# Folding waiter's corkscrew

## Who and why
Waiters and bar staff open wine and beer all shift with a tool from an apron pocket. We want a cheap, sturdy pocket corkscrew that also cuts foil and lifts crown caps.

## Business
- 200,000 a year
- Shelf price about $6; cost leaving the factory $1.50 at most

## Must fit
- Corks 24 mm across before bottling, 38 to 49 mm long
- Bottle mouths: 18.5 mm bore, 27 to 30 mm outside
- Crown caps 32 mm across on a 26 mm finish, 6.0 to 6.5 mm high

## Targets
- Closed: within 125 x 30 x 17 mm, 80 g at most
- A cork that holds with 350 N comes with 120 N of hand force at most
- One stroke lifts the cork 25 mm or more; the rest may come by hand or a second stroke
- Proof pull of 700 N without lasting bend
- Takes 1.5 Nm of turning, and 25 N sideways at the tip
- Life: 20,000 bottles
- Cap lifter: grips 1.5 mm or more under the skirt and bears 2.2 Nm
- Foil cutter: bears 30 N at the edge; opens with 5 to 15 N from a fingernail
- Each tool stays where it is put, open or folded

## Environment
- Wet hands, drops on tile, daily dishwashing
- Food-contact rules of the EU and US

## Maker
A general housewares and cutlery factory with presswork, machining, die casting, moulding, wire forming, heat treatment, grinding and assembly. Outside suppliers offer forgings, fasteners, plating, printed parts and raw stock.

The designer's answer:

**What the cork asks of the handle**

The cork sets the loads. It holds with 350 N, and I have 120 N of hand to spend, so the handle must be a lever with a ratio of about three or more. I put the fulcrum at the head, the worm behind it and the hand at the tail. The folded worm needs 67 mm from its pivot to its point, and the tail needs about 11 mm for a finger stop that shelters the point. With 28 mm between worm and fulcrum and 7.5 mm of head beyond, the handle comes to 113 mm.

The hand then works about 90 mm from the fulcrum: 350 x 28.1 / 90 = 109 N, before friction. A swing from 35 degrees below level to 35 above moves the worm's rivet 2 x 28.1 x sin 35 = 32 mm. The lever's reach starts the stroke a few degrees late, which leaves about 30 mm of lift. A 38 mm cork then has 8 mm left for the hand, and a 49 mm cork 19 mm.

The alternative is a two-step lever with a second, hinged seat. With 20 mm between the pivots it would need only 78 N and lift about 23 mm from each seat. It also adds a moving piece and a rivet to a tool that must cost $1.50. The brief accepts one stroke of 25 mm, so I take the single lever. Moving the pivots to 25 mm apart would ease the hand too, but cost about 2 mm of lift. I choose the lift, and come back to the price of that in the check.

**A steel core inside a plastic grip**

At the waist, 42 mm from the hand, the bending moment is 109 x 42 = 4,600 Nmm. A polypropylene handle 9.7 thick and 11.5 deep, with a 3.1 mm slot for the tools, has a section modulus of 145 mm³. That gives 32 MPa in normal use and 63 at proof, and polypropylene yields at 30 to 35. Plastic can't carry the pull.

Two steel liners can. Each is 1.2 mm thick and 8.9 deep at the waist, so the pair sees 145 MPa, and 290 at proof. Hard-rolled 301 strip takes that easily and needs no heat treatment. One flat blank serves both sides.

For the grip I compare die-cast zinc with moulded polypropylene. The two covers hold about 9 cm³: 60 g in zinc, 8 g in plastic. Zinc would bring the tool to nearly 120 g, so the scales are polypropylene, moulded with a straight pull and 2 degrees of draft. In the pull they only pass the fingers' pressure to the core. Screws would add pieces and labour, so four studs on the lower scale are welded ultrasonically into narrower sockets of the upper one, three of them passing through the liners. The middle stud locates the core. The outer two run in slots, because 32 mm of polypropylene grows about 0.2 mm in a dishwasher.

**The worm and its thin shank**

The worm is 420 stainless wire, coiled soft and then hardened. The helix is 9.2 mm across with a pitch of 9.3. With its point it is 34 mm long, which stays inside the shortest cork.

The shank is the weak place. It must be flat to fold between the liners, and our press flattens wire to 0.4 of its diameter. From 3.2 mm wire I get 6.3 x 1.28. A side load of 25 N at the tip, 63.5 mm from the washers' edge, gives 25 x 63.5 / 1.71 = 930 MPa against a yield of about 1,350. Wire of 2.8 would reach 1,380 and bend. Wire of 3.7 would bear the load for unlimited cycles, but in the same helix it leaves a bore of only 1.8 mm, against 2.8 now. I stay at 3.2. Two washers of 0.36 mm fill the gap beside the shank.

**One spring for two tools**

Worm and knife must each snap open and shut, and the worm must also rock with the neck during the pull. A spring for each tool would work, but one blanked spring between the liners has room for an arm at each end. It is 2 mm thick, 420 stainless at 48 HRC, and rocks on two rivets. It presses on each tang with 60 to 75 N, by estimate. The worm's tang is square, so the same arm holds it open and folded. The knife's shoulder butts on the end of the spring, and so does the open lever at the other end.

The lever rivet passes through the spring's head, which rocks as the arms bend. I give it a slot of 4 x 4.5 there, so the cork's load goes to the liners and not into the spring.

**The lever: lip, caps and staying put**

With the coils buried, the worm's rivet stands 32 mm above the lip and the head 16 mm higher. From 48 mm up and some 10 mm aside, the lever would have to reach about 49 mm to start at the full 35 degrees. I put its lip steps 47.5 mm from the rivet, so the stroke starts a few degrees later. A longer tip lies outside the glass and keeps them from sliding into the bore.

The lever is 1 mm strip folded to a U, with the cap hooks cut into its walls. That leaves a throat 3.5 mm deep. The hooks stand 9.5 mm from the web: at 9 mm, a 6.5 mm cap offered flat would have only 0.5 to 0.7 mm of hook under its skirt. The lip's 260 N passes about 6.6 mm from the throat's centroid and gives some 310 MPa; a cap at 2.2 Nm gives about 380. Soft 304 would yield, so the lever is 420, hardened after folding.

It needs no spring of its own. The ears are toed in by 3 degrees before fitting and press on a low pad of each scale with about 65 N, by estimate. With friction of 0.25 at 4 mm radius that holds about 130 Nmm, against some 3 Nmm from the lever's weight. The walls stay square and pass the scales 0.2 mm clear.

**Rivets**

Four headed rivets of 304 hold the core. Their 2.9 mm collars set the liners 2.05 apart, so spinning the ends can't pinch the tools. At 700 N the worm's rivet sees 100 MPa of shear in its two 2.1 mm tenons. The lever rivet is 3.6 mm. It has a shoulder at the lower ear, so spinning its tail crushes no plastic.

**Knife**

The knife is blanked from 2 mm 420 stainless, hardened to 52 HRC and then ground. Its concave edge arches over a stud when folded.

**Putting it together**

The four core rivets go into one liner and their lower ends are spun. Washer, knife, worm, second washer and spring follow, the spring's arms held back by a fixture. The second liner drops over the rivets' points, which are spun. The core goes over the lower scale's studs, the upper scale is welded on, and the lever is pushed over the head and riveted.

**Check against the brief**

- Closed size: met, 113 x 27 x 14.8 mm. The depth runs from the folded knife's spine to the lever's web, the thickness over the rivet heads.
- Mass: met, 66 g.
- Hand force: missed. It is 109 N without friction, but an estimated 130 at the end of the stroke, and up to 160 if the hand also keeps side load off the cork. This is the price of the 28 mm arm. It is too high: before release the pivots must come to 23 mm apart and the handle grow to 123, with the hand 100 mm from the fulcrum, for an estimated 160 x 23 / 28.1 x 90 / 100 = 118 N and 2 x 23 x sin 35 = 26 mm of lift. The lever's reach, its hooks' clearance from the risen cork and the spring's shortened worm arm then have to be worked out anew, and force and lift, both close to their limits, measured on a sample. The model still has the 28 mm arm and the 113 mm handle.
- Lift: met, about 30 mm.
- Proof pull: to be tested. The lever rivet sees some 220 MPa in bending, and soft 304 can yield at 205. Before release its shank must grow from 3.6 to 4 mm, with its holes, for some 160 MPa.
- Turning: met, about 500 MPa of shear in the shank, which yields at about 780.
- 25 N sideways: met, 930 MPa.
- 20,000 bottles: to be tested. The shank bears only about 16 N sideways for unlimited cycles; at the full 25 N I estimate 50,000. That is 2.5 bends a bottle; if use brings more, the shank must be thicker.
- Cap grip: met on 6.5 mm caps, at an estimated 2.3 mm. A 6.0 mm cap has 0.5 mm more room above the hooks; whether it still lifts cleanly has to be tried.
- Cap load: met, about 380 MPa in the throat, where hardened 420 bears 1,000 or more.
- Knife: 30 N is met, with a stop but no lock. At the tip, 30 x 34 / 4.7 = 220 N reaches the stop, some 90 MPa on hardened steel. Opening is met at about 11 N (195 Nmm at 18 mm).
- Staying put: to be tested. Heat and wear could bring the lever's friction down to an estimated 75 Nmm.
- Mouths: 27 to 30 mm lips seat, but on a 27 mm lip, whose wall is 4.25 mm, the step overhangs the bore by up to 1.9 mm and can graze the cork. The step, now 6.1 mm deep, has to come down to about 4.2 and still seat a 30 mm lip.
- Wet hands, dishwasher, drops on tile and food contact: to be tested. All metal is stainless.
- Cost: not costed; the 15 pieces and their assembly must be priced against the $1.50 before tooling. The single lever, shared spring, common liner blank and welded scales serve it.

design.py (build123d, millimetres) builds the pieces and their assembly, and ends with product, the parts list, where each made piece names the folder of its shop programs. Its other words: bodies: what moves as one, the first standing still; joins: how the copies of a body hold; joints: a tree, each at 0 in the pose drawn; after: joints that move first; holds_by: the pair that keeps a setting, or hand, or load; stops: copies that meet at the end of a range; followers: pushed along until they touch; order: each copy with the way it comes from, and how far; show: about six seconds of the product at work; stands: false if it is held, hung or bolted down; set: formed after fitting; limbs: a latch, tab or flap that bends as part of its piece; yearly: how many are made in a year; spec: the ratings, loads, sizes and flows of such a product.

FILE: design.py
"""Waiter's corkscrew: foil knife, worm and lever fold on a riveted steel core between two moulded scales."""
from math import cos, pi, radians, sin, tan

from build123d import *

# Outlines are corners (x, y, radius): x from the tail to the head, y = 0 on the handle's back, z = 0 in its middle.

# Pivots
KNIFE_PIVOT = (6, -5.1)
WORM_PIVOT = (77.5, -14.2)
LEVER_PIVOT = (105.5, -11.5)
SPRING_RIVETS = [(48, -5.8), (105, -5)]
CORE_RIVETS = [KNIFE_PIVOT, WORM_PIVOT, *SPRING_RIVETS]

# Scales
LENGTH, THICKNESS, WAIST, DEPTH = 113, 9.7, 11.5, 19
SLOT, EDGE_R, DRAFT = 3.1, 1.2, 2
HANDLE = [(2.1, 0, 1.6), (-0.9, -7.4, 20), (1.5, -19.8, 3.4), (10.7, -WAIST, 5), (57.6, -WAIST, 11), (65.3, -DEPTH, 2.5),
          (LENGTH, -DEPTH, 6.6), (LENGTH, -8.4, 9), (109.8, 0, 1.6)]
FINGER_STOP = [(-1, -12.5), (6, -12.5, 1), (7.6, -16.5), (7.6, -DEPTH), (-1, -DEPTH)]  # the scales meet here
BACK_SEAM = (42, 106)  # and along this stretch of the back
PAD_D, PAD_H, PAD_RAMP = 9, 0.2, 0.5  # friction pad under each ear of the lever, and its lead-in
PLAY, ROOT_R, RECESS_D, RECESS_H = 0.2, 0.25, 4, 0.9  # room for the liner and its rivet heads
# Four studs of the lower scale, three of them through the liners, are welded ultrasonically into narrower sockets of the upper one.
# They are drawn as moulded: the shear joint's interference melts as the scales close by WELD_H
MIDDLE_STUD, OUTER_STUDS = (62, -9), [(30, -5.4), (94, -13.6)]
STUDS = [(3.7, -14.5), MIDDLE_STUD, *OUTER_STUDS]
STUD_D, STUD_END_D, STUD_LEAD, STUD_HOLE = 2.3, 2.2, 0.3, 2.4
SOCKET_D, WELD_H, FLASH_H = 1.95, 1.4, 0.2  # 0.25 under the stud's upper end

# Liners
LINER_T, GAP, RIM = 1.2, 2.05, 1.3
STUD_TRAVEL = 0.4  # each way: the middle stud locates the liner, and the outer ones shrink and swell along slots
CORE_H = GAP / 2 + LINER_T
LINER = [(3, -RIM, 1), (1.4, -5.5, 10), (1.4, RIM - WAIST, 1), (58.1, RIM - WAIST, 12), (65.8, RIM - DEPTH, 1.5),
         (LENGTH - RIM, RIM - DEPTH, 5.3), (LENGTH - RIM, -8.7, 8), (108.9, -RIM, 1)]

# Core rivets
PIVOT_HOLE, COLLAR_D = 3, 2.9
TENON_HOLE, TENON_D = 2.2, 2.1
SET_D, SET_H = 3.4, 0.7

# Lever: x from its rivet to its tip, y toward its web. The lip step seats on a bottle mouth of 18.5 bore and 27 to 30
# outside; the hooks reach under a crown cap on a 26 finish.
LEVER_T, LEVER_R, LEVER_OPEN = 1, 1.5, -28.5
# The walls are folded square, to pass over the scales. Only the ears are toed in, so that each springs on its pad with about 65 N.
TOE_IN, EAR_ROOT = 3, 3.5  # degrees before fitting, and the line across each ear where that starts
WEB_Y, WEB_FROM, LEVER_L, EAR_R = 7.2, 4.6, 57.2, 5
BEND_Y = WEB_Y - LEVER_R
WALL = [(WEB_FROM, BEND_Y), (4.1, EAR_R, 0.6), (-EAR_R, EAR_R, 4.9), (-EAR_R, -5.4, 4.9),  # ear
        (8, -4.2, 22), (19.7, -6.6, 4.2), (21.5, -2.3, 0.6), (15.8, -2.3, 3), (15.8, 5.5, 3),  # cap hook, with room for a 6.5 cap
        (30, 2.1, 40), (46.3, -3.6, 4), (48.2, -3.4, 0.6), (47.2, 2.7, 0.6), (LEVER_L, BEND_Y + 0.5)]  # lip step and tip
LEVER_PLACE = Location((*LEVER_PIVOT, 0), (0, 0, LEVER_OPEN))
LEVER_HOLE, CLEAR_HOLE, RIVET_D = 3.8, 4, 3.6  # in the upper ear and the liners; in scales and spring; the shank
TAIL_HOLE, TAIL_D = 2.7, 2.6  # the rivet is spun on the lower ear against a shoulder, so it crushes no plastic
HEAD_D, HEAD_H, HEAD_PLAY = 4.9, 1.3, 0.1
HEAD = [(0, 0), (HEAD_D / 2, 0), (HEAD_D / 2, 0.85, 0.8), (0.9, HEAD_H, 5), (0, HEAD_H)]
LEVER_INSIDE = THICKNESS + 2 * PAD_H
LEVER_W = LEVER_INSIDE + 2 * LEVER_T

# Knife, open, about its pivot
KNIFE_T, SPINE = 2, 5.9
TANG, SHOULDER = 3.5, 3.5  # from the pivot to the tang's flats and to its stop
EDGE_CENTRE, EDGE_ARC = (-20.6, 24.1), 22
KNIFE = [(-SHOULDER, -TANG, 0.5), (2.7, -TANG, 1), (4.9, 0, 4), (2.7, TANG, 1), (-3, TANG, 3), (-6.6, 3.2, 3), (-10.2, 4.6, 2),
         (-23.4, -0.9, EDGE_ARC), (-33.6, 6.2), (-30.4, 0.6, 20), (-24.8, -SPINE, 8), (-SHOULDER, -SPINE, 0.5)]
BEVEL, BEVEL_AT = 8.5, (-15.2, -5.3)  # flat grind on the upper face, and the corner where it runs out
WHEEL_LEAN, WHEEL_TIP, WHEEL_R, WHEEL_SIZE = 10, 60, 1.7, (30, 10)  # the wheel's round corner curves the run-out
WHEEL = Pos(*BEVEL_AT, KNIFE_T / 2) * Rot(X=-BEVEL) * Rot(Z=WHEEL_LEAN) * Rot(X=-WHEEL_TIP)
TEETH, FIRST_TOOTH, TOOTH_STEP, TOOTH_R, TOOTH_DEPTH, TOOTH_BEVEL = 14, -74, -3.5, 0.9, 0.25, 25  # ground from the lower face
NICK_AT, NICK = (-17.5, -4), (9, 1.2, 0.4)  # nail nick on the lower face

# Worm, open, about its pivot: it enters a cork of 24 x 38 to 49
WIRE, HELIX_R, PITCH, TURNS = 3.2, 3, 9.3, 3.2  # a stout wire, for the sake of the shank
SHANK_W, SHANK_T, SHANK_L = 1.96 * WIRE, 0.4 * WIRE, 24.3  # pressed from the wire, so wider, thinner and centred on it
NECK_L, NECK_R, NECK_BEND, HELIX_START = 1.2 * WIRE, 3.2, 45, -114
POINT_TURNS, TIP_D, OGIVE = 0.5, 0.3, 1.2  # after the full turns the wire tapers to a needle that follows the helix
TANG_L, TANG_CHAMFER = SHANK_W / 2, 1  # a square tang meets the spring alike open and folded
WASHER_D, WASHER_T = 6, (KNIFE_T - SHANK_T) / 2  # two washers bring the tang to the knife's thickness

# Back spring: an arm at each end of its spine presses on a tang; its two ends stop the open knife and the open lever
SPRING_T, SPRING_BACK, STOP_PLAY = 2, -1.7, 0.1
KNIFE_ROOT, WORM_ROOT = 41, 99  # where each arm starts to bend
KNIFE_STOP, KNIFE_SEAT, WORM_SEAT = KNIFE_PIVOT[0] - SHOULDER + STOP_PLAY, KNIFE_PIVOT[1] - TANG, WORM_PIVOT[1] + TANG_L
KNIFE_ARM = [(17, -7.9, 20), (11, KNIFE_SEAT, 20), (KNIFE_STOP, KNIFE_SEAT, 0.7), (KNIFE_STOP, -11.1, 0.5), (12.5, -11.3, 12), (18, -10.7, 20)]
WORM_ARM = [(82, -8.6, 20), (73.5, -8.6, 0.7), (73.5, WORM_SEAT, 0.7), (82, WORM_SEAT, 20)]
# The arms are listed as fitted, but blanked and drawn relaxed: each reaches into its tang by its preload
KNIFE_PRELOAD, WORM_PRELOAD = 2, 1.1  # the spine gives about half of it, which leaves some 65 N on each tang
HEAD_ROCK = 0.5  # the head rocks toward the tail as the arms bend; a slot keeps it off the lever's rivet, which bears on the liners alone
HEAD_SLOT = LEVER_PIVOT, (LEVER_PIVOT[0] + HEAD_ROCK, LEVER_PIVOT[1])
NOSE = [tuple((LEVER_PLACE * Pos(WEB_FROM, WEB_Y + y)).position)[:2] for y in (-1.6, 1.2)]
SPRING = [(44.5, SPRING_BACK, 2), (43.5, -7.6, 4),
          *[(x, y + KNIFE_PRELOAD * (x - KNIFE_ROOT) / (KNIFE_PIVOT[0] - KNIFE_ROOT), r) for x, y, r in KNIFE_ARM], (KNIFE_ROOT, -11.2, 30),
          (49, -10.5, 6), (55, -6.6, 12), (75, -5.5, 40), (WORM_ROOT + 2, -5.9, 1.2), (WORM_ROOT + 2, -8.35, 1.2),  # spine
          *[(x, y - WORM_PRELOAD * (x - WORM_ROOT) / (WORM_PIVOT[0] - WORM_ROOT), r) for x, y, r in WORM_ARM],
          (100.5, -11.7, 3), (102.5, -16, 2), (111, -16, 4), (*NOSE[0], 0.7), (*NOSE[1], 1), (108.4, SPRING_BACK, 1)]  # head

MID = LEVER_W / 2 + HEAD_H  # height of the handle's middle above the floor
STANDING = (Align.CENTER, Align.CENTER, Align.MIN)


def profile(corners):
    """A flat face from corners (x, y) or (x, y, radius)."""
    face = Face(Wire.make_polygon([c[:2] for c in corners]))
    for x, y, *radius in corners:
        if radius:
            face = face.fillet_2d(radius[0], [face.vertices().sort_by_distance((x, y, 0))[0]])
    return face if face.normal_at().Z > 0 else -face


def handle_half():
    """The outside of one scale."""
    with BuildPart() as half:
        extrude(profile(HANDLE), THICKNESS / 2)
        draft(half.faces().filter_by(Axis.Z, reverse=True), Plane.XY, DRAFT)
        fillet(half.edges().group_by(Axis.Z)[-1], EDGE_R)
        with Locations((*LEVER_PIVOT, THICKNESS / 2)):
            Cone(PAD_D / 2 + PAD_RAMP, PAD_D / 2, PAD_H, align=STANDING)
    return half.part


def plain_scale():
    with BuildPart() as shell:
        add(handle_half())
        with BuildSketch():  # slot for the tools
            add(profile(HANDLE))
            offset(amount=1)
            add(profile(FINGER_STOP), mode=Mode.SUBTRACT)
            with Locations((BACK_SEAM[0], 0)):
                Rectangle(BACK_SEAM[1] - BACK_SEAM[0], 4 * RIM, align=(Align.MIN, Align.CENTER), mode=Mode.SUBTRACT)
        extrude(amount=SLOT / 2, mode=Mode.SUBTRACT)
        with BuildSketch():  # pocket for the liner
            add(profile(LINER))
            offset(amount=PLAY)
        extrude(amount=CORE_H, mode=Mode.SUBTRACT)
        with Locations(*CORE_RIVETS):
            Cylinder(RECESS_D / 2, CORE_H + RECESS_H, align=STANDING, mode=Mode.SUBTRACT)
        floors = shell.faces().filter_by(Axis.Z).filter_by_position(Axis.Z, SLOT / 2 + PLAY, THICKNESS / 2 - PLAY)
        fillet([edge for floor in floors for edge in floor.outer_wire().edges()], ROOT_R)
        with Locations(LEVER_PIVOT):
            Hole(CLEAR_HOLE / 2)
    return shell.part


def make_upper_scale():
    with BuildPart() as shell:
        add(plain_scale())
        with Locations(*STUDS):
            Cylinder(STUD_HOLE / 2, CORE_H, align=STANDING, mode=Mode.SUBTRACT)
            Cylinder(SOCKET_D / 2, CORE_H + WELD_H + FLASH_H, align=STANDING, mode=Mode.SUBTRACT)
    return shell.part


def make_lower_scale():
    with BuildPart() as stud:
        Cone(STUD_D / 2, STUD_END_D / 2, 2 * CORE_H + WELD_H, align=STANDING)
        chamfer(stud.edges().group_by(Axis.Z)[-1], STUD_LEAD)
    with BuildPart() as shell:
        add(plain_scale().mirror(Plane.XY))
        with Locations(Pos(Z=-CORE_H)), Locations(*STUDS):
            add(stud.part)
    return shell.part


def stud_slots():
    """The centres of both ends of each outer stud's slot, which points at the middle stud."""
    for stud in map(Vector, OUTER_STUDS):
        travel = (stud - Vector(MIDDLE_STUD)).normalized() * STUD_TRAVEL
        yield tuple(stud - travel)[:2], tuple(stud + travel)[:2]


def make_liner():
    with BuildPart() as liner:
        extrude(profile(LINER), LINER_T)
        with Locations(*CORE_RIVETS):
            Hole(TENON_HOLE / 2)
        with Locations(MIDDLE_STUD):
            Hole(STUD_HOLE / 2)
        with Locations(LEVER_PIVOT):
            Hole(LEVER_HOLE / 2)
        with BuildSketch():
            for ends in stud_slots():
                SlotArc(Edge.make_line(*ends), STUD_HOLE)
        extrude(amount=LINER_T, mode=Mode.SUBTRACT)
    return liner.part


def make_back_spring():
    with BuildPart() as spring:
        extrude(profile(SPRING), SPRING_T / 2, both=True)
        with Locations(*SPRING_RIVETS):
            Hole(PIVOT_HOLE / 2)
        with BuildSketch():
            SlotArc(Edge.make_line(*HEAD_SLOT), CLEAR_HOLE)
        extrude(amount=SPRING_T / 2, both=True, mode=Mode.SUBTRACT)
    return spring.part


def gullets():
    """The centre of the hollow between each two teeth, level with the ground face."""
    for n in range(TEETH):
        at = Vector(EDGE_CENTRE) + Vector(EDGE_ARC + TOOTH_DEPTH - TOOTH_R, 0).rotate(Axis.Z, FIRST_TOOTH + n * TOOTH_STEP)
        yield at.X, at.Y, KNIFE_T / 2 - (at.Y - TOOTH_R - BEVEL_AT[1]) * tan(radians(BEVEL))


def make_knife():
    with BuildPart() as knife:
        extrude(profile(KNIFE), KNIFE_T / 2, both=True)
        Hole(PIVOT_HOLE / 2)
        with BuildSketch(Plane(WHEEL)):
            with Locations((WHEEL_R, 0)):
                RectangleRounded(*WHEEL_SIZE, WHEEL_R, align=Align.MAX)
        extrude(amount=16, taper=WHEEL_TIP - 90, mode=Mode.SUBTRACT)
        for x, y, z in gullets():
            height = KNIFE_T / 2 + z + TOOTH_R * tan(radians(TOOTH_BEVEL))
            with Locations((x, y, -KNIFE_T / 2)):
                Cone(height / tan(radians(TOOTH_BEVEL)), 0, height, align=STANDING, mode=Mode.SUBTRACT)
        with Locations((*NICK_AT, -KNIFE_T / 2)):
            Box(*NICK, align=STANDING, mode=Mode.SUBTRACT)
    return knife.part


def worm_neck():
    """The two bends that lead the wire from the shank into the helix, and the plane on which the helix starts."""
    start = Vector(0, TANG_L - SHANK_L - NECK_L)
    jog = Edge.make_three_point_arc(*[start + Vector(cos(a) - 1, -sin(a)) * NECK_R for a in (0, radians(NECK_BEND / 2), radians(NECK_BEND))])
    outward = Vector(1, 0, 0).rotate(Axis.Y, -HELIX_START)
    heading = outward.rotate(Axis.Y, -90)
    entry = jog @ 1 + (jog % 1 + heading) * NECK_R * tan(radians(heading.get_angle(jog % 1)) / 2)
    return jog, Edge.make_tangent_arc(jog @ 1, jog % 1, entry), Plane(entry - outward * HELIX_R, outward, (0, -1, 0))


def worm_point(steps=6):
    """Sections along the point: each one's plane, with x away from the helix's axis, and its diameter."""
    start = worm_neck()[-1].location * Pos(Z=TURNS * PITCH) * Rot(Z=360 * TURNS)
    across = Plane((HELIX_R, 0, 0), (1, 0, 0), (0, 2 * pi * HELIX_R, PITCH)).location
    for t in (n / steps for n in range(steps + 1)):
        yield Plane(start * Pos(Z=t * POINT_TURNS * PITCH) * Rot(Z=360 * t * POINT_TURNS) * across), WIRE - (WIRE - TIP_D) * t ** OGIVE


def make_worm():
    jog, lead, start = worm_neck()
    coils = (start * Edge.make_helix(PITCH, TURNS * PITCH, HELIX_R)).trim(0.02, 1)
    blend = Edge.make_spline([lead @ 0, lead @ 0.4, lead @ 0.7, coils @ 0], [lead % 0, coils % 0])
    with BuildPart() as worm:
        with BuildSketch(Plane.XZ.offset(SHANK_L - TANG_L)) as flat:
            Rectangle(SHANK_W, SHANK_T)
        with BuildSketch(Plane.XZ.offset(SHANK_L + NECK_L - TANG_L)):
            Circle(WIRE / 2)
        loft()
        extrude(flat.sketch, -SHANK_L)
        chamfer(worm.edges().filter_by(Axis.Z).group_by(Axis.Y)[-1], TANG_CHAMFER)
        for path in (jog, blend, coils):
            with BuildSketch(Plane(path @ 0, z_dir=path % 0)):
                Circle(WIRE / 2)
            sweep(path=path, is_frenet=path is coils)
        for plane, d in worm_point():
            with BuildSketch(plane):
                Circle(d / 2)
        loft()
        Hole(PIVOT_HOLE / 2)
    return worm.part


def make_washer():
    with BuildPart() as washer:
        Cylinder(WASHER_D / 2, WASHER_T)
        Hole(PIVOT_HOLE / 2)
    return washer.part


def make_core_rivet():
    with BuildPart() as rivet:
        with Locations((0, 0, CORE_H)):
            Cylinder(SET_D / 2, SET_H, align=STANDING)
        fillet(rivet.edges().group_by(Axis.Z)[-1], 0.5)
        mirror(about=Plane.XY)
        Cylinder(TENON_D / 2, 2 * CORE_H)
        Cylinder(COLLAR_D / 2, GAP)
    return rivet.part


def make_lever():
    back = WEB_Y + LEVER_T
    with BuildPart() as lever:
        with BuildSketch(Plane.YZ):
            with Locations((back, 0)):
                RectangleRounded(30, LEVER_W, LEVER_R + LEVER_T, align=(Align.MAX, Align.CENTER))
            with Locations((WEB_Y, 0)):
                RectangleRounded(30, LEVER_INSIDE, LEVER_R, align=(Align.MAX, Align.CENTER), mode=Mode.SUBTRACT)
        extrude(amount=LEVER_L, both=True)
        extrude(profile([*WALL, (LEVER_L, back), (WEB_FROM, back)]), LEVER_W, both=True, mode=Mode.INTERSECT)
        Hole(TAIL_HOLE / 2)
        Cylinder(LEVER_HOLE / 2, LEVER_W, align=STANDING, mode=Mode.SUBTRACT)
    return lever.part


def make_lever_rivet():
    with BuildPart() as rivet:
        with BuildSketch(Plane.XZ):
            add(Pos(0, LEVER_W / 2 + HEAD_PLAY) * profile(HEAD))
            add(Pos(0, -LEVER_W / 2) * profile([(x, -y, *r) for x, y, *r in HEAD]))
            with Locations((0, -LEVER_INSIDE / 2)):
                Rectangle(RIVET_D / 2, LEVER_INSIDE + LEVER_T + HEAD_PLAY, align=Align.MIN)
                Rectangle(TAIL_D / 2, LEVER_T, align=(Align.MIN, Align.MAX))
        revolve(axis=Axis.Z)
    return rivet.part


if __name__ == "__main__":
    liner, washer, core_rivet = make_liner(), make_washer(), make_core_rivet()
    assembly = Compound(children=[
        Pos(0, 0, MID) * make_lower_scale(),  # Lower scale-1
        Pos(0, 0, MID) * make_upper_scale(),  # Upper scale-1
        *[Pos(0, 0, MID + z) * liner for z in (-CORE_H, GAP / 2)],  # Liner
        Pos(0, 0, MID) * make_back_spring(),  # Back spring-1
        *[Pos(*at, MID) * core_rivet for at in CORE_RIVETS],  # Core rivet
        Pos(*KNIFE_PIVOT, MID) * make_knife(),  # Knife-1
        Pos(*WORM_PIVOT, MID) * make_worm(),  # Worm-1
        *[Pos(*WORM_PIVOT, MID + side * (GAP - WASHER_T) / 2) * washer for side in (-1, 1)],  # Washer
        Pos(0, 0, MID) * LEVER_PLACE * make_lever(),  # Lever-1
        Pos(*LEVER_PIVOT, MID) * make_lever_rivet(),  # Lever rivet-1
    ])

KNIFE_OPEN, KNIFE_SHUT, WORM_SHUT, WORM_OVER, LEVER_SHUT = 1, -171.5, -88.5, 75, -148
CORK, ASKEW, LIP, FOIL, CAP = 350, 25, 260, 30, 2.2  # newtons along the worm, across its point, on lip step and knife; newton metres on the open lever
ALONG_LEVER = Vector(1, 0, 0).rotate(Axis.Z, LEVER_OPEN)
UP = [0, 0, 1]
CORE = [f"Core rivet-{n + 1}" for n in range(len(CORE_RIVETS))]
product = {
    "name": "Waiter's corkscrew",
    "yearly": 200000,
    "pieces": {
        "Lower scale": {"folder": "lower_scale", "material": "PP", "finish": "black plastic"},
        "Upper scale": {"folder": "upper_scale", "material": "PP", "finish": "black plastic"},
        "Liner": {"folder": "liner", "material": "stainless spring steel 301", "finish": "stainless steel"},
        "Back spring": {"folder": "back_spring", "material": "stainless steel 420", "finish": "stainless steel"},
        "Core rivet": {"folder": "core_rivet", "material": "stainless steel 304", "finish": "stainless steel", "set": True},
        "Knife": {"folder": "knife", "material": "stainless steel 420", "finish": "stainless steel"},
        "Worm": {"folder": "worm", "material": "stainless steel 420", "finish": "polished stainless steel"},
        "Washer": {"folder": "washer", "material": "stainless spring steel 301", "finish": "stainless steel"},
        "Lever": {"folder": "lever", "material": "stainless steel 420", "finish": "polished stainless steel"},  # hardened, for its slender throat and sprung ears
        "Lever rivet": {"folder": "lever_rivet", "material": "stainless steel 304", "finish": "stainless steel", "set": True}},
    "bodies": {"handle": ["Lower scale-1"], "knife": ["Knife-1"], "worm": ["Worm-1"], "lever": ["Lever-1", "Lever rivet-1"]},
    "joins": [*[[rivet, liner, "stake"] for rivet in CORE for liner in ("Liner-1", "Liner-2")],
              ["Lever rivet-1", "Lever-1", "stake"], ["Upper scale-1", "Lower scale-1", "weld"]],  # ultrasonic, at the studs
    "joints": [
        {"name": "knife", "type": "hinge", "on": "handle", "moves": "knife", "at": [*KNIFE_PIVOT, MID], "axis": UP,
         "range": [KNIFE_SHUT, KNIFE_OPEN], "holds_by": ["Back spring-1", "Knife-1"]},
        {"name": "worm", "type": "hinge", "on": "handle", "moves": "worm", "at": [*WORM_PIVOT, MID], "axis": UP,
         "range": [WORM_SHUT, WORM_OVER], "holds_by": ["Back spring-1", "Worm-1"]},
        {"name": "lever", "type": "hinge", "on": "handle", "moves": "lever", "at": [*LEVER_PIVOT, MID], "axis": UP,
         "range": [LEVER_SHUT, 0], "after": {"worm": WORM_SHUT}, "holds_by": ["Lever-1", "Upper scale-1"]}],  # and the lower scale alike
    "limbs": [  # the arms bend along their length, and the spine between the rivets gives as much again
        {"name": "knife arm", "of": "Back spring-1", "box": [[0, -12, -2], [KNIFE_ROOT, -6, 2]],
         "at": [KNIFE_ROOT, -9.4, MID], "axis": UP, "range": [0, 4.8]},
        {"name": "worm arm", "of": "Back spring-1", "box": [[72, -13, -2], [WORM_ROOT, -7, 2]],
         "at": [WORM_ROOT, -9.7, MID], "axis": [0, 0, -1], "range": [0, 4.9]}],
    "followers": [{"joint": "knife arm", "between": ["knife arm", "Knife-1"], "toward": -1},
                  {"joint": "worm arm", "between": ["worm arm", "Worm-1"], "toward": -1}],

    "stops": [{"joint": "knife", "at": KNIFE_OPEN, "between": ["Knife-1", "knife arm"]},
              {"joint": "knife", "at": KNIFE_SHUT, "between": ["Knife-1", "knife arm"]},
              {"joint": "worm", "at": WORM_SHUT, "between": ["Worm-1", "Lower scale-1"]},
              {"joint": "worm", "at": WORM_OVER, "between": ["Worm-1", "Lower scale-1"]},
              {"joint": "lever", "at": 0, "between": ["Lever-1", "Back spring-1"]},
              {"joint": "lever", "at": LEVER_SHUT, "between": ["Lever-1", "Upper scale-1"]}],
    "stands": False,

    "spec": {"size": [187, 82, 14.8], "grams": 66,  # with all three tools open
             "loads": [{"on": "Worm-1", "newtons": CORK, "way": [0, -1, 0], "at": [WORM_PIVOT[0] + 2, -60, MID]},
                       {"on": "Worm-1", "newtons": ASKEW, "way": UP, "at": [WORM_PIVOT[0] + 2, -79, MID]},
                       {"on": "Lever-1", "newtons": LIP, "way": -ALONG_LEVER, "at": (LEVER_PLACE * Pos(47.4, 1.5, MID)).position},
                       {"on": "Knife-1", "newtons": FOIL, "way": [0, -1, 0], "at": [-16, -3.5, MID]},
                       {"joint": "lever", "newton_metres": CAP}]},
    "order": [
        {"group": "core", "steps": [
            {"put": ["Liner-1"]},
            {"put": CORE, "from": UP, "travel": 10},  # their lower ends are spun at once, so that they stand firm
            {"put": ["Washer-1"], "from": UP, "travel": 10},
            {"put": ["Knife-1", "Worm-1"], "from": UP, "travel": 15},
            {"put": ["Washer-2"], "from": UP, "travel": 10},
            {"put": ["Back spring-1"], "from": UP, "travel": 10},  # a fixture holds its arms back meanwhile
            {"put": ["Liner-2"], "from": UP, "travel": 10}]},  # led in by the rivets' points, which are then spun
        {"put": ["Lower scale-1"]},
        {"put": ["@core"], "from": UP, "travel": 15},
        {"put": ["Upper scale-1"], "from": UP, "travel": 15},  # welded ultrasonically until both scales seat on the liners
        {"put": ["Lever-1"], "from": ALONG_LEVER, "travel": 25},  # the scales' round edges and the pads' ramps spread its ears
        {"put": ["Lever rivet-1"], "from": UP, "travel": 20}],
    "show": [{"move": {"knife": KNIFE_SHUT}, "seconds": 1},
             {"move": {"worm": -35, "lever": -112}, "seconds": 0.8},
             {"move": {"worm": 35, "lever": -42}, "seconds": 1.4},  # the pulling stroke
             {"move": {"worm": WORM_SHUT}, "seconds": 0.8},
             {"move": {"lever": LEVER_SHUT}, "seconds": 0.8},
             {"move": {"lever": 0, "knife": 0}, "seconds": 1},
             {"move": {"worm": 0}, "seconds": 0.6}]}
